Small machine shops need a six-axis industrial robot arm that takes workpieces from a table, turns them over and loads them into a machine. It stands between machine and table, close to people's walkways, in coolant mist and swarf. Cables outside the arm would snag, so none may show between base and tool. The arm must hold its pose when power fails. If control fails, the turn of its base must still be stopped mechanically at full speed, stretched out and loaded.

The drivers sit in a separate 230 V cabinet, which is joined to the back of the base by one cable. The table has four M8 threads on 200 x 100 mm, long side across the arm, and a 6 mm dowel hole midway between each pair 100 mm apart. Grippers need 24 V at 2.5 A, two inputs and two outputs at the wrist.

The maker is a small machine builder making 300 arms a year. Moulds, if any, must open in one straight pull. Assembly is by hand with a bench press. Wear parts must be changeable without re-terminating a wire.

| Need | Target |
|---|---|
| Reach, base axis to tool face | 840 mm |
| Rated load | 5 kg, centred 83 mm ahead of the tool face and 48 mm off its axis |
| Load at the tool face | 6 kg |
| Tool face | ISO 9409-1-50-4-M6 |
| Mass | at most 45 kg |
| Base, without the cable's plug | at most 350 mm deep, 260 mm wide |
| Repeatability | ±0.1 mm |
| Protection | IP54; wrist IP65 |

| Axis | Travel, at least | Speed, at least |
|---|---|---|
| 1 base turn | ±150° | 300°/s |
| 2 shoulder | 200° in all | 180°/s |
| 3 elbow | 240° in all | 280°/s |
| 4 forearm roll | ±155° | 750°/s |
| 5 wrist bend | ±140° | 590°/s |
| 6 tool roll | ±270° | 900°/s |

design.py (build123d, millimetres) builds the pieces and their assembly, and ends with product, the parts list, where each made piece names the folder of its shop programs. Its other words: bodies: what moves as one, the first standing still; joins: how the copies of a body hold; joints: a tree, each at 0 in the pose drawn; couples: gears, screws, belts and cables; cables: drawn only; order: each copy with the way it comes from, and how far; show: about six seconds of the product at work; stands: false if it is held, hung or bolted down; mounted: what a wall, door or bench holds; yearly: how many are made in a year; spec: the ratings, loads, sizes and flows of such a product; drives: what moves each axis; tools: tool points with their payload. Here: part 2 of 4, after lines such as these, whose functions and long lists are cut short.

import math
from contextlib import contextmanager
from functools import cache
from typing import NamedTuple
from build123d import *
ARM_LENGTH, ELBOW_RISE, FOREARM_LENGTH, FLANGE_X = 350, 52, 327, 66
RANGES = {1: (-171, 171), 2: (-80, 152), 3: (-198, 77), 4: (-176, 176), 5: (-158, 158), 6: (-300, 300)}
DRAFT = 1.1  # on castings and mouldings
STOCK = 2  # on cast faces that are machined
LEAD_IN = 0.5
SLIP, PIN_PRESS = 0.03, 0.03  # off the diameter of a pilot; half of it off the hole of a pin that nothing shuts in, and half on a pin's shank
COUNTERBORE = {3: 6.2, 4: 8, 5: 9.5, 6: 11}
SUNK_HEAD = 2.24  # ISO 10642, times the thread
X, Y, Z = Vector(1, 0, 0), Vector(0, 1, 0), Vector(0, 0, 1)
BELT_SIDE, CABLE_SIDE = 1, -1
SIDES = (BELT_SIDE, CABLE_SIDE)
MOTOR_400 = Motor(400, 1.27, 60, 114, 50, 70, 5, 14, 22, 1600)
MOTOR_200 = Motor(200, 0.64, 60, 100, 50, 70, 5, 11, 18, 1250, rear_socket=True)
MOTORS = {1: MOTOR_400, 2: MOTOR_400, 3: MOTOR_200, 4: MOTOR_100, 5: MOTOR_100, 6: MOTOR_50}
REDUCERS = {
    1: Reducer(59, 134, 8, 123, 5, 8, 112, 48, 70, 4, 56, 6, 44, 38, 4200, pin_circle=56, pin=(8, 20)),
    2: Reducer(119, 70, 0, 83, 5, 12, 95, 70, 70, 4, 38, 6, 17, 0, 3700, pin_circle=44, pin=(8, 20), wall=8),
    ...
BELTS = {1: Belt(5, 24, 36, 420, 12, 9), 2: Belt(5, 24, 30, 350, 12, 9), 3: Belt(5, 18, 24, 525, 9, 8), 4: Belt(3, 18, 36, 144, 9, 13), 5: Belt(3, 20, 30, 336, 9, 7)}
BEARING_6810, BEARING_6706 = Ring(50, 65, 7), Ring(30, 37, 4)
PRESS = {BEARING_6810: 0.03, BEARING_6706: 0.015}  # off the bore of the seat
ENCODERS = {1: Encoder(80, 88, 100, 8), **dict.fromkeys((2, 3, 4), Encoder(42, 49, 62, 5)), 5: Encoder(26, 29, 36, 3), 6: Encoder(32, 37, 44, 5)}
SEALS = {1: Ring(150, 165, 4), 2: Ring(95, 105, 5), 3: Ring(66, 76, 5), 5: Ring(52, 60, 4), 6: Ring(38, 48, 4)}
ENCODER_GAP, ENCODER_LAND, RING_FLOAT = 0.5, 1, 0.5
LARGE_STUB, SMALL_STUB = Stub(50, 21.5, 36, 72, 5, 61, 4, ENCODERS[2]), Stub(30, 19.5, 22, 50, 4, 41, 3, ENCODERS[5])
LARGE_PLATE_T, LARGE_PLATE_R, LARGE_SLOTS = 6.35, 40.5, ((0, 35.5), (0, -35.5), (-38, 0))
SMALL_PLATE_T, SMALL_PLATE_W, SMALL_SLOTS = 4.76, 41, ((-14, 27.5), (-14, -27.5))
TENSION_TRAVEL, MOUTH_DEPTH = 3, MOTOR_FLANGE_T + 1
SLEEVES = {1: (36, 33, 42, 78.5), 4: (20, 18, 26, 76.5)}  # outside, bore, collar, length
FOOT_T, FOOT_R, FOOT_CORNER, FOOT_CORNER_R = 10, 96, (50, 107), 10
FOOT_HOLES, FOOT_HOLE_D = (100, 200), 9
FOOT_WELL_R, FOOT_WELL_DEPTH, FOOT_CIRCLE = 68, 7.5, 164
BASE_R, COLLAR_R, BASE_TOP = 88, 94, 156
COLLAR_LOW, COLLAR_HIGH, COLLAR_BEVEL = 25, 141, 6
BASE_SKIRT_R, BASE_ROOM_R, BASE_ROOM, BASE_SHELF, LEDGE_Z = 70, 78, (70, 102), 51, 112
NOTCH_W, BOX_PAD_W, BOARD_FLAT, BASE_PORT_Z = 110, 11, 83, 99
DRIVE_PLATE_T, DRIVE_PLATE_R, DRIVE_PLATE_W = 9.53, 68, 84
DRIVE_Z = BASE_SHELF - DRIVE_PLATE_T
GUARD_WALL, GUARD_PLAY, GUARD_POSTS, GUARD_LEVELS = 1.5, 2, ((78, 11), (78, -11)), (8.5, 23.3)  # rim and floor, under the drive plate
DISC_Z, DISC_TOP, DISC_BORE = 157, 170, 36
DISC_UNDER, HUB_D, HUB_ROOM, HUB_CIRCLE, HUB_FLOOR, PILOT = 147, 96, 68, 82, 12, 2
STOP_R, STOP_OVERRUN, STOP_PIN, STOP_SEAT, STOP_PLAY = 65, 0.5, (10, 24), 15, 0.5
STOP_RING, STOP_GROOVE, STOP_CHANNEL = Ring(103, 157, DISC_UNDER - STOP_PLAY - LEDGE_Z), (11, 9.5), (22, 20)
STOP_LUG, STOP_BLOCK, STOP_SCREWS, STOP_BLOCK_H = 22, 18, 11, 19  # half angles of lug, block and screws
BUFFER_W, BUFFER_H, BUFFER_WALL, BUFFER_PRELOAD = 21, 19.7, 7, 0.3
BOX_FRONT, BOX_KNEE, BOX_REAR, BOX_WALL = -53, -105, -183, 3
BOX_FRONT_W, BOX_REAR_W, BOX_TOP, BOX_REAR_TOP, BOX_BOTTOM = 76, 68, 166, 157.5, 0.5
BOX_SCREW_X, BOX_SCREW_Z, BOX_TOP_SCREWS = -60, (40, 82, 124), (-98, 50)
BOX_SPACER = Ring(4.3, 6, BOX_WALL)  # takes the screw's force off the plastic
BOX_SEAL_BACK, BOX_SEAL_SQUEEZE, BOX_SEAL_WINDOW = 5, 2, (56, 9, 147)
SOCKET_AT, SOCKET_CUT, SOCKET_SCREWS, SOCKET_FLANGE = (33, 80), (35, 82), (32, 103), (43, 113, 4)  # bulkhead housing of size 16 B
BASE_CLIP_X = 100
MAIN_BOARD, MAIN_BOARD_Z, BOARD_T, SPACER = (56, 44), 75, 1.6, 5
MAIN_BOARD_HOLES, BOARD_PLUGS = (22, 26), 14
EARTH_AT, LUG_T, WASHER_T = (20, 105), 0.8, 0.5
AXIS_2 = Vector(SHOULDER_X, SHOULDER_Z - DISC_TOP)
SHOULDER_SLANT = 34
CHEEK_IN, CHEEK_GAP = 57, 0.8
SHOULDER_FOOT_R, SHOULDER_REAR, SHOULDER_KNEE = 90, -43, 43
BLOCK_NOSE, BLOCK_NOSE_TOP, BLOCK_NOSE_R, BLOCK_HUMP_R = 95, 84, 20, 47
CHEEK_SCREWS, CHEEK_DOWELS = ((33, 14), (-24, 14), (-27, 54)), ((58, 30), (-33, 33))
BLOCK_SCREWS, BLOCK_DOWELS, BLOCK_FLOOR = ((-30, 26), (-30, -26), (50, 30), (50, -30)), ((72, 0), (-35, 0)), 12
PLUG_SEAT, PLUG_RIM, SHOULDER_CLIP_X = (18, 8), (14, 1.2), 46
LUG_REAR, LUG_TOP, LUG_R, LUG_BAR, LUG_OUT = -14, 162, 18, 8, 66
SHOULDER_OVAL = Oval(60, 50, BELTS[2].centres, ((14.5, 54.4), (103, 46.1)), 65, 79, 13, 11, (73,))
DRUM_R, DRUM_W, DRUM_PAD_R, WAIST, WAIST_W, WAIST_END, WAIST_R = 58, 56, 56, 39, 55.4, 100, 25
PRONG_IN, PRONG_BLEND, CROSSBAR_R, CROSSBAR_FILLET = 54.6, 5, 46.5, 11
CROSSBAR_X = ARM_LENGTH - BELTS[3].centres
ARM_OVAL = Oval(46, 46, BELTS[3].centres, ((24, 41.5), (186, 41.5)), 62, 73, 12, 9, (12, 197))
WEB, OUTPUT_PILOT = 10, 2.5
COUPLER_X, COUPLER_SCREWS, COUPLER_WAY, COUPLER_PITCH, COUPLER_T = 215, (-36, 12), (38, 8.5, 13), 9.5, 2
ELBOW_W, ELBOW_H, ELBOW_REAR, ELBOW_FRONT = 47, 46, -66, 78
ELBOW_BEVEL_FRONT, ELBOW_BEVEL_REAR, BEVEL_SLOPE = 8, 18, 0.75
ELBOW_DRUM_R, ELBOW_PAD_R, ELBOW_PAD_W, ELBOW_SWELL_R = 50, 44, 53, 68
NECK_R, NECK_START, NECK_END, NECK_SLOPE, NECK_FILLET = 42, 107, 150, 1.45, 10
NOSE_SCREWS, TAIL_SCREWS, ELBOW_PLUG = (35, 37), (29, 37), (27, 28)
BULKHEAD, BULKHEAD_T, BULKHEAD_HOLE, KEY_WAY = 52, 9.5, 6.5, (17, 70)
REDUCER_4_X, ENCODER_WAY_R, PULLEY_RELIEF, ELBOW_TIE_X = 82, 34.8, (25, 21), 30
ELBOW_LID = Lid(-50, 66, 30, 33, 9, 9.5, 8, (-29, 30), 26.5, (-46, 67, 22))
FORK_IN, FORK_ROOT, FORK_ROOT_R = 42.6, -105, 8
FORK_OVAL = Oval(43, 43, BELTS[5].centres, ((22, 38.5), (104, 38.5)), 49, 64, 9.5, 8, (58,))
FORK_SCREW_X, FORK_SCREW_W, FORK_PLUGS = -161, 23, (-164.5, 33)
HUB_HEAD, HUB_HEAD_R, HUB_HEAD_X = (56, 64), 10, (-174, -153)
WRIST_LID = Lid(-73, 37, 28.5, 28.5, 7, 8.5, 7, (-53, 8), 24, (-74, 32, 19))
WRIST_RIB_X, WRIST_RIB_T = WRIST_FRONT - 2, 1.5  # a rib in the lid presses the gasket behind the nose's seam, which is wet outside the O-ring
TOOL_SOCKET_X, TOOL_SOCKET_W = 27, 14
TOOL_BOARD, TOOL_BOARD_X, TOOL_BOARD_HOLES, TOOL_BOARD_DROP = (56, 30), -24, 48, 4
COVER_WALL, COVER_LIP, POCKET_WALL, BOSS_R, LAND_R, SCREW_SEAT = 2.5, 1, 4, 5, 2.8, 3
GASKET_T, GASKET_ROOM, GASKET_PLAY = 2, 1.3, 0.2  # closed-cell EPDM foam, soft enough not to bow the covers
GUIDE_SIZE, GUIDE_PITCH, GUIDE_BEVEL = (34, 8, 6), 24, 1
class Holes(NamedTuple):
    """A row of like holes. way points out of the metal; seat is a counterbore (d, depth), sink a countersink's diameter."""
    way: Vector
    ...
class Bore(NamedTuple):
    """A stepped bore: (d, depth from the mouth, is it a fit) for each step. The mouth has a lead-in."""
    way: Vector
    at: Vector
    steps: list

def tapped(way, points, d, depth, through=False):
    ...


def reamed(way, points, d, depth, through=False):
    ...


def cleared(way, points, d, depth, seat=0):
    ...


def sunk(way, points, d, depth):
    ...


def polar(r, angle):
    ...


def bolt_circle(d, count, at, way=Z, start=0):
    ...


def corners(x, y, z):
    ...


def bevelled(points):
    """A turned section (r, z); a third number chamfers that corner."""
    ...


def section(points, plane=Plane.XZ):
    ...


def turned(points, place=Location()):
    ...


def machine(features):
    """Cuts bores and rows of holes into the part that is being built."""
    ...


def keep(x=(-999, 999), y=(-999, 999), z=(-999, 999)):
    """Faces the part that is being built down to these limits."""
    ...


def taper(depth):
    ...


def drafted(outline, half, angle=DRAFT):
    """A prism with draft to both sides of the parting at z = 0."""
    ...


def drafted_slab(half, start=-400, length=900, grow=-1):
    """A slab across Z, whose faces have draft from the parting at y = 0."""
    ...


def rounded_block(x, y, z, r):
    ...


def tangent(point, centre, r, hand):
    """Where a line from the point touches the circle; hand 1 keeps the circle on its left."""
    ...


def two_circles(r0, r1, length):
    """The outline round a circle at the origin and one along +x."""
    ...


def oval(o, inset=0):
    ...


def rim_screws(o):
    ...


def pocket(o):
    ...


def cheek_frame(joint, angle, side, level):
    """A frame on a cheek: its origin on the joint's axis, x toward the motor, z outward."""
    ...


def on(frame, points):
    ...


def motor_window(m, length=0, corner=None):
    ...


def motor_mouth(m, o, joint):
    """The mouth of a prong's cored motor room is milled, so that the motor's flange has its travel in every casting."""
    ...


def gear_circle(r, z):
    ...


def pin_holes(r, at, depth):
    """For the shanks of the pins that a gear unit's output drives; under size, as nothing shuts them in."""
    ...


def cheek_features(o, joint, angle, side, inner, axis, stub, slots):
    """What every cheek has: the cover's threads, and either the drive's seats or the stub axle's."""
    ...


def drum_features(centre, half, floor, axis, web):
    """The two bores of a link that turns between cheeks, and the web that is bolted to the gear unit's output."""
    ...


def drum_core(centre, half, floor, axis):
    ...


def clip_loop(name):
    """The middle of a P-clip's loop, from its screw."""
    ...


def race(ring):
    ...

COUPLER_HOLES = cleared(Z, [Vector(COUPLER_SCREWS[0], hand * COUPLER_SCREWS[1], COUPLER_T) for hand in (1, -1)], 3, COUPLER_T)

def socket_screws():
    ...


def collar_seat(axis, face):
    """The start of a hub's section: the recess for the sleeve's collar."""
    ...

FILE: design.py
# ================================================================ covers, lids and gaskets
def guide_screws(o):
    return sunk(Z, [Vector(x + hand * GUIDE_PITCH / 2, 0, o.height) for x in o.guides for hand in (1, -1)], 3, COVER_WALL)


def cover_screws(points, height):
    return cleared(Z, [Vector(*p, height) for p in points], 3, height, height - SCREW_SEAT)._replace(moulded=True)


def boss(r, height):
    """Widens from its tip at z = 0 toward the wall that it stands on."""
    return Solid.make_cone(r, r + taper(height), height)


def gasket_room(outline, screws, play=0):
    """An outline less the lands on which the screws clamp the cover to the metal; the gasket passes inside them."""
    with BuildSketch() as room:
        add(outline)
        for x, y in screws:
            SlotCenterPoint((x, y + math.copysign(BOSS_R, y)), (x, y), 2 * (LAND_R + play), mode=Mode.SUBTRACT)
    return room.sketch


def cover_hollow(o):
    skirt = o.height - o.bevel + 0.3
    with BuildPart() as hollow:
        extrude(oval(o, POCKET_WALL), skirt)
        extrude(oval(o, POCKET_WALL).moved(Pos(0, 0, skirt)), o.height - COVER_WALL - skirt, taper=45)
        with Locations(*rim_screws(o)):
            add(boss(BOSS_R, o.height), mode=Mode.SUBTRACT)
        extrude(gasket_room(oval(o, COVER_LIP), rim_screws(o)), GASKET_ROOM, dir=Z)
    return hollow.part


def make_cover(o, side):
    skirt = o.height - o.bevel
    with BuildPart() as cover:
        extrude(oval(o), skirt)
        extrude(oval(o).moved(Pos(0, 0, skirt)), o.bevel, taper=45)
        fillet(cover.edges().group_by(Axis.Z)[-1], 3)
        add(cover_hollow(o), mode=Mode.SUBTRACT)
        machine({"rim": cover_screws(rim_screws(o), o.height)})
        if side == CABLE_SIDE:
            machine({"guides": guide_screws(o)})
    return cover.part


def cover_gasket_outline(o):
    with BuildSketch() as outline:
        add(gasket_room(oval(o, COVER_LIP + GASKET_PLAY), rim_screws(o), GASKET_PLAY))
        add(pocket(o), mode=Mode.SUBTRACT)
    return outline.sketch


@cache
def make_cover_gasket(o):
    with BuildPart() as gasket:
        extrude(cover_gasket_outline(o), GASKET_T)
    return gasket.part


def lid_outline(lid, inset=0):
    rear, front, rear_w, front_w = lid.rear + 0.8 * inset, lid.front - 0.8 * inset, lid.rear_w - inset, lid.front_w - inset
    bulge = lid.bulge - 0.2 * inset
    with BuildSketch() as outline:
        with BuildLine():
            nose = ThreePointArc((front, -front_w), (front + bulge, 0), (front, front_w))
            tail = ThreePointArc((rear, rear_w), (rear - bulge, 0), (rear, -rear_w))
            Line(nose @ 1, tail @ 0)
            Line(tail @ 1, nose @ 0)
        make_face()
        fillet(outline.vertices(), 8 - inset / 2)
    return outline.sketch


def lid_screws(lid):
    return [(x, hand * lid.screw_w) for x in lid.screws for hand in (1, -1)]


def lid_window(lid):
    rear, front, half = lid.window
    with BuildSketch() as window:
        with Locations(((rear + front) / 2, 0)):
            RectangleRounded(front - rear, 2 * half, 6)
    return window.sketch


TOOL_SOCKETS = [(TOOL_SOCKET_X, hand * TOOL_SOCKET_W) for hand in (1, -1)]
TOOL_BOARD_POSTS = [(TOOL_BOARD_X + hand * TOOL_BOARD_HOLES / 2, 0) for hand in (1, -1)]


def lid_hollow(lid):
    with BuildPart() as hollow:
        loft([lid_outline(lid, COVER_WALL), lid_outline(lid, lid.bevel + 0.6).moved(Pos(0, 0, lid.height - COVER_WALL))], ruled=True)
        if lid == WRIST_LID:
            with BuildSketch(Plane.XY.offset(GASKET_ROOM)), Locations((WRIST_RIB_X, 0)):
                Rectangle(WRIST_RIB_T, 2 * lid.front_w)
            extrude(amount=lid.height, taper=-DRAFT, mode=Mode.SUBTRACT)
        with Locations(*lid_screws(lid)):
            add(boss(BOSS_R - 0.3, lid.height), mode=Mode.SUBTRACT)
        extrude(gasket_room(lid_outline(lid, COVER_LIP), lid_screws(lid)), GASKET_ROOM, dir=Z)
    return hollow.part


TOOL_BOARD_PILOTS = Holes(-Z, [Vector(*p, -TOOL_BOARD_DROP) for p in TOOL_BOARD_POSTS], 2.3, 9, moulded=True)


def make_lid(lid):
    skirt = 1.5
    with BuildPart() as part:
        extrude(lid_outline(lid), skirt)
        loft([lid_outline(lid).moved(Pos(0, 0, skirt)), lid_outline(lid, lid.bevel).moved(Pos(0, 0, lid.height))], ruled=True)
        add(lid_hollow(lid), mode=Mode.SUBTRACT)
        machine({"rim": cover_screws(lid_screws(lid), lid.height)})
        if lid == WRIST_LID:
            with Locations(*TOOL_BOARD_PILOTS.points):
                add(boss(3, TOOL_BOARD_DROP + lid.height - 1))
            machine({"board": TOOL_BOARD_PILOTS, "sockets": Holes(Z, [Vector(*p, lid.height) for p in TOOL_SOCKETS], 8.2, COVER_WALL, through=True)})
    return part.part


def lid_gasket_outline(lid):
    with BuildSketch() as outline:
        add(gasket_room(lid_outline(lid, COVER_LIP + GASKET_PLAY), lid_screws(lid), GASKET_PLAY))
        add(lid_window(lid), mode=Mode.SUBTRACT)
    return outline.sketch


def make_lid_gasket(lid):
    with BuildPart() as gasket:
        extrude(lid_gasket_outline(lid), GASKET_T)
    return gasket.part


def main_board_holes():
    return [(x * MAIN_BOARD_HOLES[0] / 2, y * MAIN_BOARD_HOLES[1] / 2) for x in (1, -1) for y in (1, -1)]


def tool_board_holes():
    return [(hand * TOOL_BOARD_HOLES / 2, 0) for hand in (1, -1)]


def make_board(size, holes, pegs=()):
    with BuildPart() as board:
        with BuildSketch():
            Rectangle(*size)
            with Locations(*holes):
                Circle(1.6, mode=Mode.SUBTRACT)
            for peg in pegs:
                with Locations(peg):
                    Circle(1.5, mode=Mode.SUBTRACT)
        extrude(amount=BOARD_T)
    return board.part


# ================================================================ base; X forward, Y to the cable side, Z up
FOOT_SCREWS = [polar(FOOT_CIRCLE / 2, angle) for angle in (0, 60, 120, 240, 300)]
FOOT_DOWELS = [polar(FOOT_CIRCLE / 2, angle) for angle in (90, 270)]
FOOT = {
    "floor bolts": Holes(Z, [Vector(x * FOOT_HOLES[0] / 2, y * FOOT_HOLES[1] / 2, FOOT_T) for x in (1, -1) for y in (1, -1)], FOOT_HOLE_D, FOOT_T, through=True),
    "floor dowels": reamed(Z, [Vector(0, y * FOOT_HOLES[1] / 2, FOOT_T) for y in (1, -1)], 6, FOOT_T, True),
    "dowels": reamed(Z, [p + Z * FOOT_T for p in FOOT_DOWELS], 6, FOOT_T, True),
    "screws": cleared(-Z, FOOT_SCREWS, 6, FOOT_T, 6.2),
    "cable well": Bore(Z, Z * FOOT_T, [(2 * FOOT_WELL_R, FOOT_WELL_DEPTH, False)]),
}


def foot_outline(grow=0):
    x, y = FOOT_CORNER[0] + FOOT_CORNER_R + grow, FOOT_CORNER[1] + FOOT_CORNER_R + grow
    corner = Vector(x - 2, y)
    touch = tangent(corner, Vector(), FOOT_R + grow, -1)
    with BuildSketch() as outline:
        with BuildLine():
            for hand in (1, -1):
                Polyline((hand * touch.X, hand * touch.Y), corner * hand, (-hand * corner.X, hand * y), (-hand * touch.X, hand * touch.Y))
                ThreePointArc((hand * touch.X, -touch.Y), (hand * (FOOT_R + grow), 0), (hand * touch.X, touch.Y))
        make_face()
        fillet([v for v in outline.vertices() if abs(v.Y) > y - 1], FOOT_CORNER_R + grow)
    return outline.sketch


def make_foot_plate():
    with BuildPart() as foot:
        extrude(foot_outline(), FOOT_T, dir=Z)
        machine(FOOT)
    return foot.part


ENCODER_1_Z, SEAL_1_Z = LEDGE_Z - 5, BASE_TOP - SEALS[1].width - LEAD_IN
STOP_ROOM_R, LEDGE_R = STOP_RING.outside / 2 + STOP_PLAY, ENCODERS[1].outside / 2 - ENCODER_LAND
BASE_INSIDE = [(SEALS[1].outside / 2, BASE_TOP, LEAD_IN), (SEALS[1].outside / 2, SEAL_1_Z), (STOP_ROOM_R, SEAL_1_Z, LEAD_IN), (STOP_ROOM_R, LEDGE_Z),
               (ENCODERS[1].outside / 2, LEDGE_Z, LEAD_IN), (ENCODERS[1].outside / 2, ENCODER_1_Z), (LEDGE_R, ENCODER_1_Z), (LEDGE_R, sum(BASE_ROOM) / 2),
               (REDUCERS[1].body / 2, sum(BASE_ROOM) / 2), (REDUCERS[1].body / 2, BASE_SHELF, LEAD_IN), (BASE_SKIRT_R, BASE_SHELF), (BASE_SKIRT_R, FOOT_T, LEAD_IN)]
STOP_BLOCK_SCREWS, STOP_BLOCK_DOWEL = [polar(STOP_R, 180 + hand * STOP_SCREWS) for hand in (1, -1)], polar(STOP_R, 180)
WAIST_Z = (COLLAR_LOW + COLLAR_BEVEL, COLLAR_HIGH - COLLAR_BEVEL)
BASE_TURNED = [*BASE_INSIDE, (COLLAR_R, FOOT_T, LEAD_IN), (COLLAR_R, WAIST_Z[0]), (COLLAR_R + 10, WAIST_Z[0]), (COLLAR_R + 10, WAIST_Z[1]), (COLLAR_R, WAIST_Z[1]), (COLLAR_R, BASE_TOP, LEAD_IN)]
BOX_SLANT = math.degrees(math.atan((BOX_FRONT_W - BOX_REAR_W) / (BOX_FRONT - BOX_REAR)))
BOX_WAY = {side: polar(1, side * (90 + BOX_SLANT)) for side in SIDES}
BOX_PAD = {side: Vector(BOX_SCREW_X, side * (BOX_FRONT_W - BOX_WALL + (BOX_SCREW_X - BOX_FRONT) * math.tan(math.radians(BOX_SLANT))), BOX_SCREW_Z[1]) for side in SIDES}
BOX_THREADS = {side: tapped(BOX_WAY[side], [BOX_PAD[side] + Z * (z - BOX_SCREW_Z[1]) for z in BOX_SCREW_Z], 4, 10.5) for side in SIDES}
BASE = {
    "stop screws": tapped(Z, [p + Z * LEDGE_Z for p in STOP_BLOCK_SCREWS], 6, LEDGE_Z - BASE_ROOM[1], True),
    "stop dowel": reamed(Z, [STOP_BLOCK_DOWEL + Z * LEDGE_Z], 8 - PIN_PRESS, LEDGE_Z - BASE_ROOM[1], True),
    "gear": tapped(-Z, gear_circle(REDUCERS[1], BASE_SHELF), 5, 14),
    "foot": tapped(-Z, [p + Z * FOOT_T for p in FOOT_SCREWS], 6, 14),
    "dowels": reamed(-Z, [p + Z * FOOT_T for p in FOOT_DOWELS], 6, 8),
    "board": tapped(-X, [Vector(-BOARD_FLAT, y, MAIN_BOARD_Z + z) for y, z in main_board_holes()], 3, 7),
    "earth": tapped(-X, [Vector(-BOARD_FLAT, *EARTH_AT)], 4, 9),
    "encoder lead": Holes(-X, [Vector(-BOARD_FLAT, 0, BASE_PORT_Z)], 5, 8, through=True),
}
BOARD_SEAT_Z = (BASE_SHELF + 5, LEDGE_Z)
BOX_PAD_LENGTH = WAIST_Z[1] - WAIST_Z[0] - 6


def box_pad(side, stock=0):
    """A pad for the rear box's screws."""
    with BuildPart() as pad:
        with BuildSketch(Plane(BOX_PAD[side] + Y * side * STOCK * 1.5, x_dir=X, z_dir=-Y * side)):
            RectangleRounded(BOX_PAD_W, BOX_PAD_LENGTH, 4)
        extrude(amount=22, taper=-2)
        split(bisect_by=Plane(BOX_PAD[side], z_dir=-BOX_WAY[side]).offset(-stock))
    return pad.part


def base_casting(stock=STOCK):
    """Cast lying, so that the waist needs no cut."""
    rim, low, high = COLLAR_R + STOCK, FOOT_T - STOCK, BASE_TOP + STOCK
    with BuildPart() as casting:
        revolve(section([(0, low - STOCK), (rim, low - STOCK), (rim, COLLAR_LOW - STOCK), (BASE_R, COLLAR_LOW + COLLAR_BEVEL), (BASE_R, COLLAR_HIGH - COLLAR_BEVEL),
                         (rim, COLLAR_HIGH + STOCK), (rim, high + STOCK), (0, high + STOCK)]), Axis.Z)
        add(drafted_slab((high - low) / 2 + taper(rim)).moved(Pos(0, 0, (low + high) / 2)), mode=Mode.INTERSECT)
        add([box_pad(side, stock) for side in SIDES])
    return casting.part


def base_core():
    bore, skirt, ledge, seat = (r - STOCK for r in (REDUCERS[1].body / 2, BASE_SKIRT_R, LEDGE_R, STOP_ROOM_R))
    low, high = FOOT_T - 30, BASE_TOP + 30
    return turned([(0, low), (skirt, low), (skirt, BASE_SHELF - STOCK, 2), (bore, BASE_SHELF - STOCK), (bore, BASE_ROOM[0]), (BASE_ROOM_R, BASE_ROOM[0], 4), (BASE_ROOM_R, BASE_ROOM[1], 2),
                   (ledge, BASE_ROOM[1]), (ledge, LEDGE_Z + STOCK), (seat, LEDGE_Z + STOCK, 2), (seat, high), (0, high)])


def make_base_housing():
    with BuildPart() as base:
        add(base_casting(0))
        add(base_core(), mode=Mode.SUBTRACT)
        revolve(section(BASE_TURNED), Axis.Z, mode=Mode.INTERSECT)
        # notch for the drive plate, belt and harness, and a flat for the board
        with Locations((-BASE_SKIRT_R / 2, 0, BASE_SHELF)):
            Box(COLLAR_R, NOTCH_W, BASE_SHELF, align=(Align.MAX, Align.CENTER, Align.MAX), mode=Mode.SUBTRACT)
        with Locations((-BOARD_FLAT, 0, BOARD_SEAT_Z[0])):
            Box(20, BASE_R, BOARD_SEAT_Z[1] - BOARD_SEAT_Z[0], align=(Align.MAX, Align.CENTER, Align.MIN), mode=Mode.SUBTRACT)
        machine(BASE | BOX_THREADS)
    return base.part


DRIVE_PLATE = {
    "gear seat": Bore(Z, Vector(), [(REDUCERS[1].body, DRIVE_PLATE_T, True)]),
    "gear": cleared(Z, gear_circle(REDUCERS[1], 0), 5, DRIVE_PLATE_T),
    "guard": tapped(Z, [Vector(*p) for p in GUARD_POSTS], 4, DRIVE_PLATE_T, True),
    "motor plate": tapped(Z, [Vector(BELTS[1].centres + x, y) for x, y in LARGE_SLOTS], 4, DRIVE_PLATE_T, True),
    "clip": tapped(Y, [Vector(BASE_CLIP_X, DRIVE_PLATE_W / 2, -DRIVE_PLATE_T / 2)], 4, 9),
}


def drive_plate_outline():
    length = BELTS[1].centres + DRIVE_PLATE_W / 2 - 5
    with BuildSketch() as outline:
        Circle(DRIVE_PLATE_R)
        with Locations((length / 2, 0)):
            RectangleRounded(length, DRIVE_PLATE_W, 12)
        fillet([v for v in outline.vertices() if v.X > 0 and abs(Vector(v).length - DRIVE_PLATE_R) < 1e-4], 8)
    return outline.sketch


def make_drive_plate():
    """Carries the motor of axis 1 out into the rear box."""
    with BuildPart() as plate:
        extrude(drive_plate_outline(), -DRIVE_PLATE_T)
        extrude(motor_window(MOTOR_400).moved(Pos(BELTS[1].centres, 0)), -DRIVE_PLATE_T, mode=Mode.SUBTRACT)
        machine(DRIVE_PLATE)
    return plate.part


GUARD_TOP = GUARD_LEVELS[1] + GUARD_WALL
GUARD = {
    "screws": cleared(Z, [Vector(*p, GUARD_TOP) for p in GUARD_POSTS], 4, GUARD_TOP, GUARD_TOP - GUARD_LEVELS[0])._replace(moulded=True),
    "sleeve": Holes(Z, [Z * GUARD_TOP], REDUCERS[1].hollow, GUARD_WALL, through=True),
}


def guard_shape(wall):
    """Round the belt, the motor pulley's flange and the travel that tensions them."""
    b, (rim, floor) = BELTS[1], GUARD_LEVELS
    large, small = (b.radius(teeth) + 1.8 + GUARD_PLAY + wall for teeth in (b.teeth, b.motor_teeth))
    with BuildPart() as shape:
        extrude(two_circles(large, small, b.centres + TENSION_TRAVEL / 2).moved(Pos(0, 0, rim)), floor + wall - rim, dir=Z, taper=DRAFT)
        fillet(shape.edges().group_by(Axis.Z)[-1], 0.8 + wall)
    return shape.part


def guard_posts():
    return [boss(COUNTERBORE[4] / 2 + GUARD_WALL - 0.2, GUARD_TOP).moved(Pos(*p)) for p in GUARD_POSTS]


def make_belt_guard():
    """A tub between the harness and the belt and pulleys of axis 1; the sleeve ends in its floor."""
    with BuildPart() as guard:
        add(guard_shape(GUARD_WALL))
        add(guard_shape(0), mode=Mode.SUBTRACT)
        add(guard_posts())
        machine(GUARD)
    return guard.part


HUB_1_Z, HUB_1_TOP = DRIVE_Z + REDUCERS[1].length + REDUCERS[1].output_h, DISC_UNDER + PILOT
HUB_1_SHOULDER = ENCODER_1_Z + ENCODERS[1].width
HUB_1_SECTION = [*collar_seat(1, HUB_1_Z), ((ENCODERS[1].bore - SLIP) / 2, HUB_1_Z, LEAD_IN), ((ENCODERS[1].bore - SLIP) / 2, HUB_1_SHOULDER),
                 ((HUB_D - SLIP) / 2, HUB_1_SHOULDER, (HUB_D - ENCODERS[1].ring) / 2), ((HUB_D - SLIP) / 2, HUB_1_TOP, LEAD_IN), (HUB_ROOM / 2, HUB_1_TOP, LEAD_IN),
                 (HUB_ROOM / 2, HUB_1_Z + HUB_FLOOR), (SLEEVES[1][1] / 2, HUB_1_Z + HUB_FLOOR, 2)]
HUB_DOWELS = bolt_circle(HUB_CIRCLE, 2, Z * HUB_1_TOP, start=90)
HUB_1 = {
    "output": cleared(Z, bolt_circle(REDUCERS[1].output_circle, 6, Z * (HUB_1_Z + HUB_FLOOR)), 6, HUB_FLOOR),
    "pins": pin_holes(REDUCERS[1], Z * (HUB_1_Z + HUB_FLOOR), HUB_FLOOR),
    "turntable": tapped(Z, bolt_circle(HUB_CIRCLE, 8, Z * HUB_1_TOP, start=22.5), 5, 13.5),
    "dowels": reamed(Z, HUB_DOWELS, 6, 8),
}


def make_turntable_hub():
    """Dowelled at both ends."""
    with BuildPart() as hub:
        revolve(section(HUB_1_SECTION), Axis.Z)
        machine(HUB_1)
    return hub.part


TURNTABLE_SECTION = [(DISC_BORE / 2, HUB_1_TOP, 1), (HUB_D / 2, HUB_1_TOP), (HUB_D / 2, DISC_UNDER, LEAD_IN), (SEALS[1].bore / 2, DISC_UNDER, 1), (SEALS[1].bore / 2, DISC_Z),
                     (COLLAR_R, DISC_Z, LEAD_IN), (COLLAR_R, DISC_TOP, 1), (DISC_BORE / 2, DISC_TOP, 1)]
TURNTABLE = {
    "hub": cleared(Z, bolt_circle(HUB_CIRCLE, 8, Z * DISC_TOP, start=22.5), 5, DISC_TOP - HUB_1_TOP, 8),
    "hub dowels": reamed(-Z, HUB_DOWELS, 6, 8),
    "stop pin": reamed(-Z, [polar(STOP_R, 180) + Z * DISC_UNDER], STOP_PIN[0] - PIN_PRESS, STOP_SEAT),
    "block": tapped(Z, [Vector(x, -w, DISC_TOP) for x, w in BLOCK_SCREWS], 6, 11),
    "dowels": reamed(Z, [Vector(x, -w, DISC_TOP) for x, w in BLOCK_DOWELS], 6, 8),
}


def make_turntable():
    with BuildPart() as disc:
        revolve(section(TURNTABLE_SECTION), Axis.Z)
        machine(TURNTABLE)
    return disc.part

def stop_arc(start, end, width, z=0):
    """A round-ended band on the circle of the stop."""
    with BuildSketch(Plane.XY.offset(z)) as band:
        with BuildLine(mode=Mode.PRIVATE):
            way = CenterArc((0, 0), STOP_R, start, end - start)
        SlotArc(way, width)
    return band.sketch


def stop_groove():
    swing = RANGES[1][1] + STOP_OVERRUN
    return stop_arc(180 - swing, 180 + swing, STOP_GROOVE[0], STOP_RING.width)


def stop_channel():
    return stop_arc(STOP_LUG, 360 - STOP_LUG, STOP_CHANNEL[0])


STOP_RING_SECTION = [(r / 2, z, LEAD_IN) for r, z in ((STOP_RING.bore, 0), (STOP_RING.outside, 0), (STOP_RING.outside, STOP_RING.width), (STOP_RING.bore, STOP_RING.width))]


def make_stop_ring():
    """The pin runs in the groove on top; the channel below covers buffers and block, and the buffers keep it in the middle."""
    with BuildPart() as ring:
        revolve(section(STOP_RING_SECTION), Axis.Z)
        extrude(stop_groove(), STOP_GROOVE[1], dir=-Z, mode=Mode.SUBTRACT)
        extrude(stop_channel(), STOP_CHANNEL[1], dir=Z, mode=Mode.SUBTRACT)
    return ring.part


BUFFER_ENDS = (STOP_LUG - math.degrees(((STOP_CHANNEL[0] - BUFFER_W) / 2 + BUFFER_PRELOAD) / STOP_R), 180 - STOP_BLOCK - math.degrees((BUFFER_W / 2 - BUFFER_PRELOAD) / STOP_R))


def buffer_hollow():
    with BuildPart() as hollow:
        extrude(stop_arc(*BUFFER_ENDS, BUFFER_W - 2 * BUFFER_WALL), BUFFER_H - BUFFER_WALL, dir=Z, taper=DRAFT)
    return hollow.part


def make_stop_buffer():
    """Fills the channel from the lug to the block, and bulges into its own groove."""
    with BuildPart() as buffer:
        extrude(stop_arc(*BUFFER_ENDS, BUFFER_W), BUFFER_H, dir=Z, taper=DRAFT)
        add(buffer_hollow(), mode=Mode.SUBTRACT)
    return buffer.part


STOP_BLOCK_HOLES = {
    "screws": cleared(Z, [p + Z * STOP_BLOCK_H for p in STOP_BLOCK_SCREWS], 6, STOP_BLOCK_H, 8),
    "dowel": reamed(Z, [STOP_BLOCK_DOWEL + Z * STOP_BLOCK_H], 8, STOP_BLOCK_H, True),
}


def stop_block_outline():
    half = STOP_CHANNEL[0] / 2 - 2 * STOP_PLAY
    with BuildSketch() as outline:
        Circle(STOP_R + half)
        Circle(STOP_R - half, mode=Mode.SUBTRACT)
        Polygon((0, 0), polar(2 * STOP_R, 180 - STOP_BLOCK), polar(2 * STOP_R, 180 + STOP_BLOCK), align=None, mode=Mode.INTERSECT)
        fillet(outline.vertices(), 1)
    return outline.sketch


def make_stop_block():
    with BuildPart() as block:
        extrude(stop_block_outline(), STOP_BLOCK_H, dir=Z)
        machine(STOP_BLOCK_HOLES)
    return block.part


def box_section(x, wall):
    share = (x - BOX_FRONT) / (BOX_REAR - BOX_FRONT)
    half, low = BOX_FRONT_W + share * (BOX_REAR_W - BOX_FRONT_W) - wall, BOX_BOTTOM + taper(BOX_FRONT - x) / 2 + wall
    knee = BOX_TOP - taper(BOX_FRONT - BOX_KNEE)
    top = min(BOX_TOP - taper(BOX_FRONT - x), knee - (x - BOX_KNEE) / (BOX_REAR - BOX_KNEE) * (knee - BOX_REAR_TOP)) - wall
    eave = BOX_TOP - 3 - share * 18 - wall / 2
    upper, lower = top - eave, 2.5 + share - wall / 2
    left = [(half - lower, low), (half, low + lower), (half, eave), (half - upper, top)]
    return section(left + [(-y, z) for y, z in reversed(left)], Plane.YZ.offset(x))


BOX_SCREWS = {side: Holes(h.way, [p + h.way * BOX_WALL for p in h.points], BOX_SPACER.outside, BOX_WALL + 0.5, through=True) for side, h in BOX_THREADS.items()}
BOX_PLUGS = sunk(Z.rotate(Axis.Y, -DRAFT), [Vector(BOX_TOP_SCREWS[0], side * BOX_TOP_SCREWS[1], BOX_TOP - taper(BOX_FRONT - BOX_TOP_SCREWS[0])) for side in SIDES], 3, BOX_WALL)
BOX_DRILLED = {**BOX_SCREWS, "top": BOX_PLUGS}  # blind screws on top
SOCKET_PLACE = Plane((BOX_REAR, *SOCKET_AT), x_dir=-Y, z_dir=-X).location


def box_hollow():
    """With the room for the foot, the collars and the turntable."""
    collar, low, high = COLLAR_R + 0.5, WAIST_Z[0] - 2, WAIST_Z[1] + 2
    with BuildPart() as hollow:
        loft([box_section(x, BOX_WALL) for x in (BOX_FRONT + 1, BOX_KNEE, BOX_REAR + BOX_WALL)], ruled=True)
        extrude(foot_outline(0.5).moved(Pos(0, 0, -1)), FOOT_T + 1.5, dir=Z, taper=-1)
        revolve(section([(0, 0), (collar, 0), (collar, low - 4), (collar - 4, low), (collar - 4, high), (collar, high + 4), (collar + 0.5, BASE_TOP), (collar + 0.5, DISC_TOP), (0, DISC_TOP)]), Axis.Z)
    return hollow.part


def make_rear_box(drilled=True):
    with BuildPart() as box:
        loft([box_section(x, 0) for x in (BOX_FRONT, BOX_KNEE, BOX_REAR)], ruled=True)
        add(box_hollow(), mode=Mode.SUBTRACT)
        with BuildSketch(Plane(SOCKET_PLACE)):
            RectangleRounded(*SOCKET_CUT, 3)
        extrude(amount=-BOX_WALL, taper=DRAFT, mode=Mode.SUBTRACT)
        machine({"socket": cleared(-X, on(SOCKET_PLACE, socket_screws()), 4, BOX_WALL), **(BOX_DRILLED if drilled else {})})
    return box.part


BOX_SEAL_FRONT = BOX_SCREW_X - BOX_PAD_W / 2 + BOX_SEAL_SQUEEZE


def box_seal_hollow():
    """The base and its foot, less what the seal is squeezed; the turntable's room; and the window for drive, board and harness."""
    half, low, high = BOX_SEAL_WINDOW
    with BuildPart() as hollow:
        with Locations((BOX_SEAL_SQUEEZE, 0)):
            add(turned([(0, 0), (COLLAR_R, 0), (COLLAR_R, COLLAR_LOW), (BASE_R, WAIST_Z[0]), (BASE_R, WAIST_Z[1]), (COLLAR_R, COLLAR_HIGH), (COLLAR_R, DISC_TOP), (0, DISC_TOP)]))
        extrude(foot_outline().moved(Pos(BOX_SEAL_SQUEEZE, 0)), FOOT_T, dir=Z)
        with Locations((0, 0, BASE_TOP - 1)):
            Cylinder(COLLAR_R + 1.5, DISC_TOP - BASE_TOP + 1, align=(Align.CENTER, Align.CENTER, Align.MIN))
        with BuildSketch(Plane((BOX_FRONT, 0, (low + high) / 2), x_dir=Y, z_dir=-X)):
            RectangleRounded(2 * half, high - low, 6)
        extrude(amount=BOX_FRONT - BOX_KNEE)
    return hollow.part


def make_box_seal():
    """A frame of closed-cell foam inside the box's mouth, which presses on the collar, the waist and the foot."""
    with BuildPart() as seal:
        loft([box_section(x, BOX_WALL) for x in (BOX_FRONT + 1, BOX_KNEE)], ruled=True)
        extrude(foot_outline(BOX_SEAL_BACK), DISC_TOP, dir=Z, mode=Mode.INTERSECT)
        keep(x=(BOX_KNEE, BOX_SEAL_FRONT))
        add(box_seal_hollow(), mode=Mode.SUBTRACT)
    return seal.part


# ================================================================ shoulder
BELT_2_ANGLE = 270 - SHOULDER_SLANT
MOTOR_2 = AXIS_2 + polar(BELTS[2].centres, BELT_2_ANGLE)
CHEEK_SEAT = 7


def front_edge(w, r=SHOULDER_OVAL.joint_r, y=0):
    """The slanting front of the shoulder rises from a circle on the turntable to the round of the cheek."""
    foot = Vector(math.sqrt(SHOULDER_FOOT_R**2 - w**2), 0)
    top = tangent(foot, AXIS_2, r, 1)
    return foot + (top - foot) * (y / top.Y), top


def cheek_section(w):
    inset = taper(w - (CHEEK_IN + SHOULDER_OVAL.rim) / 2)
    r, rear, low = SHOULDER_OVAL.joint_r + 0.2 - inset, SHOULDER_REAR + inset, CHEEK_GAP + inset
    foot, front = front_edge(w, r, low)
    back = tangent(Vector(rear, SHOULDER_KNEE), AXIS_2, r, -1)
    with BuildSketch(Plane.XY.offset(w)) as outline:
        with BuildLine():
            Polyline(back, (rear, SHOULDER_KNEE), (rear, low), foot, front)
            ThreePointArc(front, AXIS_2 + polar(r, 90 - SHOULDER_SLANT), back)
        make_face()
    return outline.sketch


def lug_outline():
    with BuildSketch() as lug:
        with Locations((LUG_REAR, LUG_TOP)):
            Rectangle(60, 80, align=(Align.MIN, Align.MAX))
        fillet(lug.vertices().group_by(Axis.X)[0].sort_by(Axis.Y)[-1], LUG_R)
        with BuildSketch(mode=Mode.SUBTRACT) as eye:
            Polygon((LUG_REAR + LUG_BAR, LUG_TOP - LUG_BAR), (LUG_REAR + LUG_BAR, LUG_TOP - 51), (LUG_REAR + LUG_BAR + 24, LUG_TOP - LUG_BAR), align=None)
            fillet(eye.vertices().sort_by_distance((LUG_REAR, LUG_TOP))[0], LUG_R - LUG_BAR)
            fillet([v for v in eye.vertices() if v.Y < LUG_TOP - 50 or v.X > LUG_REAR + 30], 2.6)
    return lug.sketch


def cheek_casting(side):
    """With the lug that lifts the robot and stops the upper arm behind its range."""
    inner, outer = CHEEK_IN - STOCK, SHOULDER_OVAL.rim + STOCK
    with BuildPart() as casting:
        loft([cheek_section(w) for w in (inner, (inner + outer) / 2, outer)])
        extrude(lug_outline().moved(Pos(0, 0, inner)), LUG_OUT - inner, dir=Z, taper=2)
        if side == CABLE_SIDE:
            mirror(about=Plane.XY, mode=Mode.REPLACE)
    return casting.part


SHOULDER_CLIP = cheek_frame(AXIS_2, BELT_2_ANGLE, CABLE_SIDE, SHOULDER_OVAL.floor) * Pos(SHOULDER_CLIP_X, -clip_loop("Shoulder clip").X) * Rot(0, 0, 90)


def shoulder_cheek_features(side):
    rim = SHOULDER_OVAL.rim
    return {
        **({"clip": tapped(-Z, [SHOULDER_CLIP.position], 4, SHOULDER_OVAL.floor - CHEEK_IN, True)} if side == CABLE_SIDE else {}),
        **cheek_features(SHOULDER_OVAL, AXIS_2, BELT_2_ANGLE, side, CHEEK_IN, 2, LARGE_STUB, LARGE_SLOTS),
        "block": cleared(Z * side, [Vector(*p, side * rim) for p in CHEEK_SCREWS], 6, rim - CHEEK_IN, CHEEK_SEAT),
        "dowels": reamed(-Z * side, [Vector(*p, side * CHEEK_IN) for p in CHEEK_DOWELS], 6, 8),
    }


def cheek_window(side):
    """In the pocket's floor, for the motor or the harness."""
    frame = cheek_frame(AXIS_2, BELT_2_ANGLE, side, SHOULDER_OVAL.floor) * Pos(SHOULDER_OVAL.length, 0)
    if side == BELT_SIDE:
        return motor_window(MOTOR_400).moved(frame)
    with BuildSketch(frame) as window:
        with Locations((5, 0)):
            Circle(40)
    return window.sketch


def make_shoulder_cheek(side):
    o = SHOULDER_OVAL
    with BuildPart() as cheek:
        add(cheek_casting(side))
        keep(z=sorted((side * CHEEK_IN, side * o.rim)))
        extrude(pocket(o).moved(cheek_frame(AXIS_2, BELT_2_ANGLE, side, o.rim)), o.floor - o.rim, mode=Mode.SUBTRACT)
        extrude(cheek_window(side), CHEEK_IN - o.floor, mode=Mode.SUBTRACT)
        machine(shoulder_cheek_features(side))
    return cheek.part


BLOCK_TOP = math.ceil(MOTOR_2.Y + BLOCK_HUMP_R)
BLOCK = {
    **{f"cheek {side}": tapped(Z * side, [Vector(*p, side * CHEEK_IN) for p in CHEEK_SCREWS], 6, 17) for side in SIDES},
    **{f"cheek dowels {side}": reamed(Z * side, [Vector(*p, side * CHEEK_IN) for p in CHEEK_DOWELS], 6, 8) for side in SIDES},
    "rear screws": cleared(Y, [Vector(x, MOTOR_2.Y, w) for x, w in BLOCK_SCREWS[:2]], 6, MOTOR_2.Y, MOTOR_2.Y - 36),
    "front screws": cleared(Y, [Vector(x, BLOCK_TOP, w) for x, w in BLOCK_SCREWS[2:]], 6, BLOCK_TOP, BLOCK_TOP - 26),
    "plug seats": Holes(Y, [Vector(x, BLOCK_TOP, w) for x, w in BLOCK_SCREWS[2:]], COUNTERBORE[6], PLUG_SEAT[1] + 1, through=True, seat=PLUG_SEAT),
    "dowels": reamed(-Y, [Vector(x, 0, w) for x, w in BLOCK_DOWELS], 6, 8),
    "cable way": Bore(-Y, Vector(), [(DISC_BORE, BLOCK_FLOOR + 12, False)]),
}


def block_casting():
    knee, half = Vector(SHOULDER_REAR, SHOULDER_KNEE), CHEEK_IN + STOCK
    back = tangent(knee, MOTOR_2, BLOCK_HUMP_R, -1)
    throat = MOTOR_2 + polar(BLOCK_HUMP_R, 14)
    with BuildPart() as casting:
        with BuildSketch(mode=Mode.PRIVATE) as outline:
            with BuildLine():
                nose = Vector(BLOCK_NOSE, BLOCK_NOSE_TOP - BLOCK_NOSE_R)
                Polyline(back, knee, (SHOULDER_REAR, -STOCK - 1), (BLOCK_NOSE, -STOCK - 1), nose)
                TangentArc(nose, throat, tangent=Y)
                ThreePointArc(throat, MOTOR_2 + Y * BLOCK_HUMP_R, back)
            make_face()
            fillet(outline.vertices().sort_by_distance(throat)[0], 5)
        add(drafted(outline.sketch, half))
        chin = []
        for w in (-half - 1, -half / 2, 0, half / 2, half + 1):
            low, top = front_edge(w, y=-10)
            chin.append(section([(low.X, low.Y), (top.X + 5, low.Y), (top.X, top.Y)], Plane.XY.offset(w)))
        loft(chin, mode=Mode.SUBTRACT)
    return casting.part


def block_core():
    """The motor's room, which runs down to the way of the harness."""
    with BuildPart() as core:
        extrude(motor_window(MOTOR_400, 10).moved(Pos(MOTOR_2) * Rot(0, 0, BELT_2_ANGLE)), CHEEK_IN + 25, both=True)
        add(rounded_block((-16, 24), (BLOCK_FLOOR, 56), (-CHEEK_IN - 25, 22), 8))
    return core.part


def make_shoulder_block():
    with BuildPart() as block:
        add(block_casting())
        add(block_core(), mode=Mode.SUBTRACT)
        keep(y=(0, 999), z=(-CHEEK_IN, CHEEK_IN))
        machine(BLOCK)
    return block.part


# ================================================================ upper arm
AXIS_3 = Vector(ARM_LENGTH, 0)
ARM_DRUM = drum_features(Vector(), DRUM_W, SHOULDER_OVAL.floor, 2, WEB)
ARM_CHEEKS = {side: cheek_features(ARM_OVAL, AXIS_3, 180, side, PRONG_IN, 3, LARGE_STUB, LARGE_SLOTS) for side in SIDES}
COUPLER = Pos(COUPLER_X, 0, -ARM_OVAL.floor) * Rot(180, 0, 0)
ARM_CHEEKS[CABLE_SIDE]["coupler"] = tapped(-Z, on(COUPLER, [(p.X, p.Y) for p in COUPLER_HOLES.points]), 3, 7)


def swell(inner, outer, low, high):
    """A body about Z, alike on both sides, that flares in a hollow round from the radius inner at high to outer at low."""
    with BuildPart() as body:
        with BuildSketch(Plane.XZ):
            with BuildLine():
                Polyline((outer, low), (outer, 0), (0, 0), (0, high), (inner, high))
                TangentArc((outer, low), (inner, high), tangent=(-1, 0))
            make_face()
        revolve(axis=Axis.Z)
        mirror(about=Plane.XY)
    return body.part


def arm_casting():
    o, root = ARM_OVAL, WAIST_W - taper(ARM_OVAL.motor_r)
    shoulder = Vector(CROSSBAR_X, 0) + polar(o.motor_r - 0.1, 97)
    with BuildPart() as casting:
        with BuildSketch() as waist:
            Circle(DRUM_R)
            Polygon((0, -WAIST), (WAIST_END, -WAIST), (shoulder.X, -shoulder.Y), shoulder, (WAIST_END, WAIST), (0, WAIST), align=None)
            fillet([v for v in waist.vertices() if abs(abs(v.Y) - WAIST) < 1e-4], WAIST_R)
        extrude(amount=o.rim, both=True)
        add(drafted_slab(WAIST_W), mode=Mode.INTERSECT)
        with BuildPart():
            add(swell(o.motor_r - 0.2, o.motor_r - 0.2 + PRONG_BLEND, root, root + PRONG_BLEND).moved(Pos(CROSSBAR_X, 0)))
            extrude(waist.sketch, o.rim, both=True, mode=Mode.INTERSECT)
        with BuildPart():
            Cylinder(DRUM_PAD_R, 2 * o.rim)
            add(drafted_slab(DRUM_W + STOCK + 0.5), mode=Mode.INTERSECT)
        with BuildPart():
            extrude(oval(o).moved(cheek_frame(AXIS_3, 180, BELT_SIDE, 0)), o.rim + 5, both=True)
            add(drafted_slab(o.rim + STOCK + 0.5), mode=Mode.INTERSECT)
            with BuildPart(mode=Mode.SUBTRACT) as window:
                add(drafted_slab(PRONG_IN, CROSSBAR_X + 1, grow=1))
                with Locations((CROSSBAR_X, 0)):
                    Cylinder(CROSSBAR_R, 3 * o.rim, rotation=(0, 0, 180), mode=Mode.SUBTRACT)
                fillet(window.edges().filter_by(GeomType.ELLIPSE), CROSSBAR_FILLET)
    return casting.part


def arm_core():
    """Drum, motor room and the way between them."""
    with BuildPart() as core:
        add(drum_core(Vector(), DRUM_W, SHOULDER_OVAL.floor, 2))
        extrude(motor_window(MOTOR_200).moved(Pos(CROSSBAR_X, 0)), ARM_OVAL.rim + 25, both=True)
        add(rounded_block((10, CROSSBAR_X), (-22, 22), (-41, -21), 6))
        add(rounded_block((54, CROSSBAR_X - 18), (-29, 29), (-47, 46), 10))
    return core.part


def make_upper_arm():
    o = ARM_OVAL
    with BuildPart() as arm:
        add(arm_casting())
        add(arm_core(), mode=Mode.SUBTRACT)
        keep(z=(-o.rim, o.rim))
        for side in SIDES:
            with BuildSketch(cheek_frame(Vector(), 0, side, DRUM_W)):
                Circle(DRUM_R)
            extrude(amount=2 * STOCK, mode=Mode.SUBTRACT)
            extrude(pocket(o).moved(cheek_frame(AXIS_3, 180, side, o.rim)), o.floor - o.rim, mode=Mode.SUBTRACT)
            machine(ARM_CHEEKS[side])
        extrude(motor_mouth(MOTORS[3], o, AXIS_3), -MOUTH_DEPTH, mode=Mode.SUBTRACT)
        machine(ARM_DRUM)
    return arm.part


# ================================================================ elbow
ELBOW_AXIS = Vector(0, -ELBOW_RISE)
ALONG_X = Plane((0, 0, 0), x_dir=Y, z_dir=X).location  # for pieces that are turned about axis 4 or 6
ELBOW_TOP = Plane((0, ELBOW_H, 0), x_dir=X, z_dir=Y).location
MOTOR_4_Y = BELTS[4].centres
ELBOW = {
    **drum_features(ELBOW_AXIS, ELBOW_PAD_W, ARM_OVAL.floor, 3, WEB),
    "belt room": Bore(X, X * ELBOW_FRONT, [(REDUCERS[4].flange, ELBOW_FRONT - BULKHEAD, True)]),
    "pulley relief": Bore(X, Vector(ELBOW_FRONT, MOTOR_4_Y + 0.5), [(*PULLEY_RELIEF, False)]),  # 1.7 over the flange at the end of the motor's travel
    "motor plate": Holes(X, [Vector(BULKHEAD, MOTOR_4_Y + y, w) for y, w in SMALL_SLOTS], BULKHEAD_HOLE, BULKHEAD_T, through=True),
    "nose": tapped(X, corners(ELBOW_FRONT, *NOSE_SCREWS), 5, 13),
    "tail": tapped(-X, corners(ELBOW_REAR, *TAIL_SCREWS), 4, 10),
    "lid": tapped(Y, on(ELBOW_TOP, lid_screws(ELBOW_LID)), 3, 7),
    "plug": Holes(Z, [Vector(*ELBOW_PLUG, ELBOW_W)], 4, 9, "tap", sink=SUNK_HEAD * 4 + 0.1),  # a blind screw here
}


def elbow_outline(x, stock=0, draft=0, wider=0):
    """The housing's section (y, z) at x; its bevels widen toward the rear."""
    bevel = ELBOW_BEVEL_FRONT + (ELBOW_BEVEL_REAR - ELBOW_BEVEL_FRONT) * (ELBOW_FRONT - x) / (ELBOW_FRONT - ELBOW_REAR)
    def edge(height):
        return ELBOW_W - (height - ELBOW_H + bevel) * BEVEL_SLOPE
    top, bottom, side = ELBOW_H + stock - draft / 2, ELBOW_H - draft / 2, ELBOW_H - bevel - wider / BEVEL_SLOPE
    half = [(top, edge(top)), (side, edge(side)), (-side, edge(side)), (-bottom, edge(bottom))]
    ridge = [[(top + draft, 0)], [(-bottom - draft, 0)]] if draft else [[], []]
    return ridge[0] + half + ridge[1] + [(y, -z) for y, z in reversed(half)]


def elbow_casting():
    rear, front, pad = ELBOW_REAR - STOCK - 0.5, ELBOW_FRONT + STOCK + 0.5, ELBOW_PAD_W + STOCK
    with BuildPart() as casting:
        loft([section(elbow_outline(x, STOCK, taper(ELBOW_W), pad - ELBOW_W), Plane.YZ.offset(x)) for x in (rear - 1, front + 1)], ruled=True)
        add(drafted(section([(rear, -99), (front, -99), (front, 99), (rear, 99)], Plane.XY), pad + 1), mode=Mode.INTERSECT)
        with BuildSketch(mode=Mode.PRIVATE) as drum:
            with Locations(ELBOW_AXIS):
                Circle(ELBOW_DRUM_R)
                Rectangle(2 * ELBOW_DRUM_R, ELBOW_RISE - 20, align=(Align.CENTER, Align.MIN))
        add(drafted(drum.sketch, pad))
        # the flat sides swell toward the pads
        edge = ELBOW_PAD_R - taper(ELBOW_PAD_W)
        with BuildPart(mode=Mode.INTERSECT):
            Box(4 * front, 4 * front, 2 * ELBOW_W)
            add(swell(edge - 1, ELBOW_SWELL_R, ELBOW_W - 0.1, ELBOW_PAD_W - 0.5).moved(Pos(ELBOW_AXIS)))
        add(turned([(0, -pad), (edge, -pad), (ELBOW_PAD_R, 0), (edge, pad), (0, pad)], Pos(ELBOW_AXIS)))
    return casting.part


def elbow_core():
    rear, front, half = ELBOW_LID.window
    with BuildPart() as core:
        add(drum_core(ELBOW_AXIS, ELBOW_PAD_W, ARM_OVAL.floor, 3))
        add(rounded_block((ELBOW_REAR + 16, BULKHEAD - 14), (-12, 32), (-34, 30), 8))
        add(rounded_block((ELBOW_REAR - 25, BULKHEAD + 12), (-11, 39), (-half - 0.5, half + 0.5), 6))
        add(rounded_block((-20, 20), (-ELBOW_RISE, 10), (-33, -1), 6))
        extrude(lid_window(ELBOW_LID).moved(ELBOW_TOP), 25, both=True)
        with BuildSketch(Plane((BULKHEAD - BULKHEAD_T, MOTOR_4_Y + SMALL_SLOTS[0][0], 0), x_dir=Y, z_dir=-X)):
            RectangleRounded(*KEY_WAY, 4)  # for the key that clamps the motor plate
        extrude(amount=BULKHEAD - BULKHEAD_T - ELBOW_REAR + 25)
        add(turned([(0, BULKHEAD + STOCK), (REDUCERS[4].flange / 2 - STOCK, BULKHEAD + STOCK, 2), (REDUCERS[4].flange / 2 - STOCK, ELBOW_FRONT + 25), (0, ELBOW_FRONT + 25)], ALONG_X))
    return core.part


def make_elbow_housing():
    with BuildPart() as elbow:
        add(elbow_casting())
        add(elbow_core(), mode=Mode.SUBTRACT)
        keep(x=(ELBOW_REAR, ELBOW_FRONT), y=(-999, ELBOW_H), z=(-ELBOW_PAD_W, ELBOW_PAD_W))
        machine(ELBOW)
    return elbow.part


TAIL_SEAT, TAIL_BOSS_R, TAIL_LAND_R = 3, 6, 3.6
TAIL_FACE = Plane((0, 0, 0), x_dir=Y, z_dir=-X).location
TAIL_HOLES = cleared(-X, corners(-TAIL_SEAT, *TAIL_SCREWS), 4, TAIL_SEAT)
TAIL_WELLS = [Plane(p, z_dir=-X).location for p in TAIL_HOLES.points]


def tail_shell(wall):
    r, w, bevel = ELBOW_H - wall, ELBOW_W - wall, ELBOW_BEVEL_REAR - wall / 3
    edge = w - taper(r)
    with BuildPart() as shell:
        revolve(section([(0, -w - 1), (r - bevel - 1 / BEVEL_SLOPE, -w - 1), (r, bevel * BEVEL_SLOPE - w), (r, w - bevel * BEVEL_SLOPE), (r - bevel - 1 / BEVEL_SLOPE, w + 1), (0, w + 1)]), Axis.Z)
        extrude(section([(0, -w), (0, w), (-r - 1, edge), (-r - 1, -edge)]), 2 * r, both=True, mode=Mode.INTERSECT)
    return shell.part


def tail_outline(inset, screw_r):
    """The tail's rim, drawn in, less a round at each screw."""
    r, w, bevel = ELBOW_H - inset, ELBOW_W - inset, ELBOW_BEVEL_REAR - inset / 3
    half = [(r, w - bevel * BEVEL_SLOPE), (r - bevel, w), (bevel - r, w), (-r, w - bevel * BEVEL_SLOPE)]
    with BuildSketch() as outline:
        Polygon(*half, *((y, -z) for y, z in reversed(half)), align=None)
        with GridLocations(2 * TAIL_SCREWS[0], 2 * TAIL_SCREWS[1], 2, 2):
            Circle(screw_r, mode=Mode.SUBTRACT)
    return outline.sketch


def tail_gasket_outline():
    with BuildSketch() as outline:
        add(tail_outline(COVER_LIP + GASKET_PLAY, TAIL_LAND_R + GASKET_PLAY))
        add(tail_outline(POCKET_WALL, TAIL_BOSS_R), mode=Mode.SUBTRACT)
    return outline.sketch


def make_tail_gasket():
    with BuildPart() as gasket:
        extrude(tail_gasket_outline(), GASKET_T)
    return gasket.part


def tail_hollow():
    with BuildPart() as hollow:
        add(tail_shell(COVER_WALL))
        with Locations(*(well * Pos(0, 0, -TAIL_SEAT) for well in TAIL_WELLS)):
            add(boss(TAIL_BOSS_R, ELBOW_H), mode=Mode.SUBTRACT)
        extrude(tail_outline(COVER_LIP, TAIL_LAND_R).moved(TAIL_FACE), GASKET_ROOM)
    return hollow.part


def make_elbow_tail():
    with BuildPart() as tail:
        add(tail_shell(0))
        add(tail_hollow(), mode=Mode.SUBTRACT)
        with Locations(*TAIL_WELLS):
            add(boss(COUNTERBORE[4] / 2 - 0.2, ELBOW_H), mode=Mode.SUBTRACT)
        machine({"screws": TAIL_HOLES})
    return tail.part


def neck_blend():
    """The round between the cone and the neck: its start, middle and end (r, z)."""
    turn = math.atan(1 / NECK_SLOPE)
    centre = Vector(NECK_R + NECK_FILLET, NECK_START + NECK_FILLET * math.tan(turn / 2))
    return [tuple(centre + polar(NECK_FILLET, 180 + math.degrees(turn) * share))[:2] for share in (1, 0.5, 0)]


NOSE_R, NECK_SEAT_R = 62, (BEARING_6810.outside - PRESS[BEARING_6810]) / 2
NOSE_LAND = REDUCER_4_X + REDUCERS[4].length + 8
ENCODER_4_X, HEAD_4_R = NECK_END - BEARING_6810.width - ENCODER_GAP - ENCODERS[4].width, ENCODERS[4].outside / 2
NOSE_INSIDE = [(NECK_R, NECK_END, LEAD_IN), (NECK_SEAT_R, NECK_END, LEAD_IN), (NECK_SEAT_R, NECK_END - BEARING_6810.width),
               (HEAD_4_R, NECK_END - BEARING_6810.width), (HEAD_4_R, ENCODER_4_X), (HEAD_4_R - ENCODER_LAND, ENCODER_4_X),
               (HEAD_4_R - ENCODER_LAND, NOSE_LAND), (REDUCERS[4].body / 2, NOSE_LAND), (REDUCERS[4].body / 2, REDUCER_4_X, LEAD_IN),
               (REDUCERS[4].flange / 2, REDUCER_4_X), (REDUCERS[4].flange / 2, ELBOW_FRONT, LEAD_IN)]
NOSE_SECTION = [(NOSE_R, ELBOW_FRONT), (NOSE_R, ELBOW_FRONT + 1), (NOSE_R - 0.7, ELBOW_FRONT + 1), *neck_blend()[::2], *NOSE_INSIDE]
NOSE = {
    "screws": cleared(Z, [Vector(p.Y, p.Z, NECK_START) for p in corners(0, *NOSE_SCREWS)], 5, NECK_START - ELBOW_FRONT, NECK_START - ELBOW_FRONT - 5),
    "gear": tapped(-Z, bolt_circle(REDUCERS[4].circle, 6, Z * REDUCER_4_X, start=30), 4, 10),
    "encoder lead": Holes(-Z, [Vector(-ENCODER_WAY_R, 0, REDUCER_4_X)], 5, NOSE_LAND - REDUCER_4_X - 1),
}


def make_elbow_nose():
    """Cone and neck, turned about Z and milled to the housing's section."""
    with BuildPart() as nose:
        with BuildSketch(Plane.XZ):
            with BuildLine():
                points = bevelled(NOSE_SECTION)
                Polyline(*points[4:], *points[:4])
                ThreePointArc(*neck_blend())
            make_face()
        revolve(axis=Axis.Z)
        extrude(section(elbow_outline(ELBOW_FRONT), Plane.XY), NECK_END + 1, dir=Z, mode=Mode.INTERSECT)
        machine(NOSE)
    return nose.part


# ================================================================ forearm
HUB_4_X = REDUCER_4_X + REDUCERS[4].length + REDUCERS[4].output_h
HUB_REAR, HUB_FRONT = (FOREARM_LENGTH + x for x in HUB_HEAD_X)
HUB_4_SHOULDER = ENCODER_4_X + ENCODERS[4].width
HUB_4_SECTION = [*collar_seat(4, HUB_4_X), ((ENCODERS[4].bore - SLIP) / 2, HUB_4_X, 0.3), ((ENCODERS[4].bore - SLIP) / 2, HUB_4_SHOULDER),
                 ((BEARING_6810.bore - SLIP) / 2, HUB_4_SHOULDER, LEAD_IN), ((BEARING_6810.bore - SLIP) / 2, NECK_END + RING_FLOAT),
                 (race(BEARING_6810) - 0.2, NECK_END + RING_FLOAT), (race(BEARING_6810) - 0.2, HUB_REAR), (40, HUB_REAR), (40, HUB_FRONT), (SLEEVES[4][1] / 2, HUB_FRONT, 1)]
HUB_WAY, HUB_BEND = (18, 16), (12, 19)  # the slot comes out well inside the fork's socket, which closes it; it is deeper where the harness bends
HUB_4 = {
    "output": cleared(Z, bolt_circle(REDUCERS[4].output_circle, 6, Z * HUB_FRONT), 4, HUB_FRONT - HUB_4_X, HUB_FRONT - HUB_4_X - 22),
    **{f"fork {hand}": tapped(X * hand, [Vector(hand * HUB_HEAD[0] / 2, side * FORK_SCREW_W, FOREARM_LENGTH + FORK_SCREW_X) for side in SIDES], 4, 11.5) for hand in (1, -1)},
    "dowel": reamed(X, [Vector(HUB_HEAD[0] / 2, 0, FOREARM_LENGTH + FORK_SCREW_X)], 4, 5),
}


def hub_head(play=0):
    with BuildSketch() as head:
        RectangleRounded(HUB_HEAD[0] - play, HUB_HEAD[1] - play, HUB_HEAD_R)
    return head.sketch


def hub_way(length=HUB_HEAD[1]):
    with BuildSketch(Plane.XY.offset(HUB_FRONT)) as way:
        with Locations((0, -length / 2)):
            SlotCenterToCenter(length, HUB_WAY[0], rotation=90)
    return way.sketch

def make_forearm_hub():
    """Its rectangular head drives the fork; the harness leaves by the slot."""
    with BuildPart() as hub:
        revolve(section(HUB_4_SECTION), Axis.Z)
        extrude(hub_head(SLIP), HUB_FRONT, mode=Mode.INTERSECT)
        extrude(hub_way(), -HUB_WAY[1], mode=Mode.SUBTRACT)
        extrude(hub_way(HUB_BEND[0]), -HUB_BEND[1], mode=Mode.SUBTRACT)
        machine(HUB_4)
    return hub.part


FORK_H = FORK_OVAL.joint_r
PLAN = Plane((0, 0, 0), x_dir=X, z_dir=Y).location
FORK_CHEEKS = {side: cheek_features(FORK_OVAL, Vector(), 180, side, FORK_IN, 5, SMALL_STUB, SMALL_SLOTS) for side in SIDES}
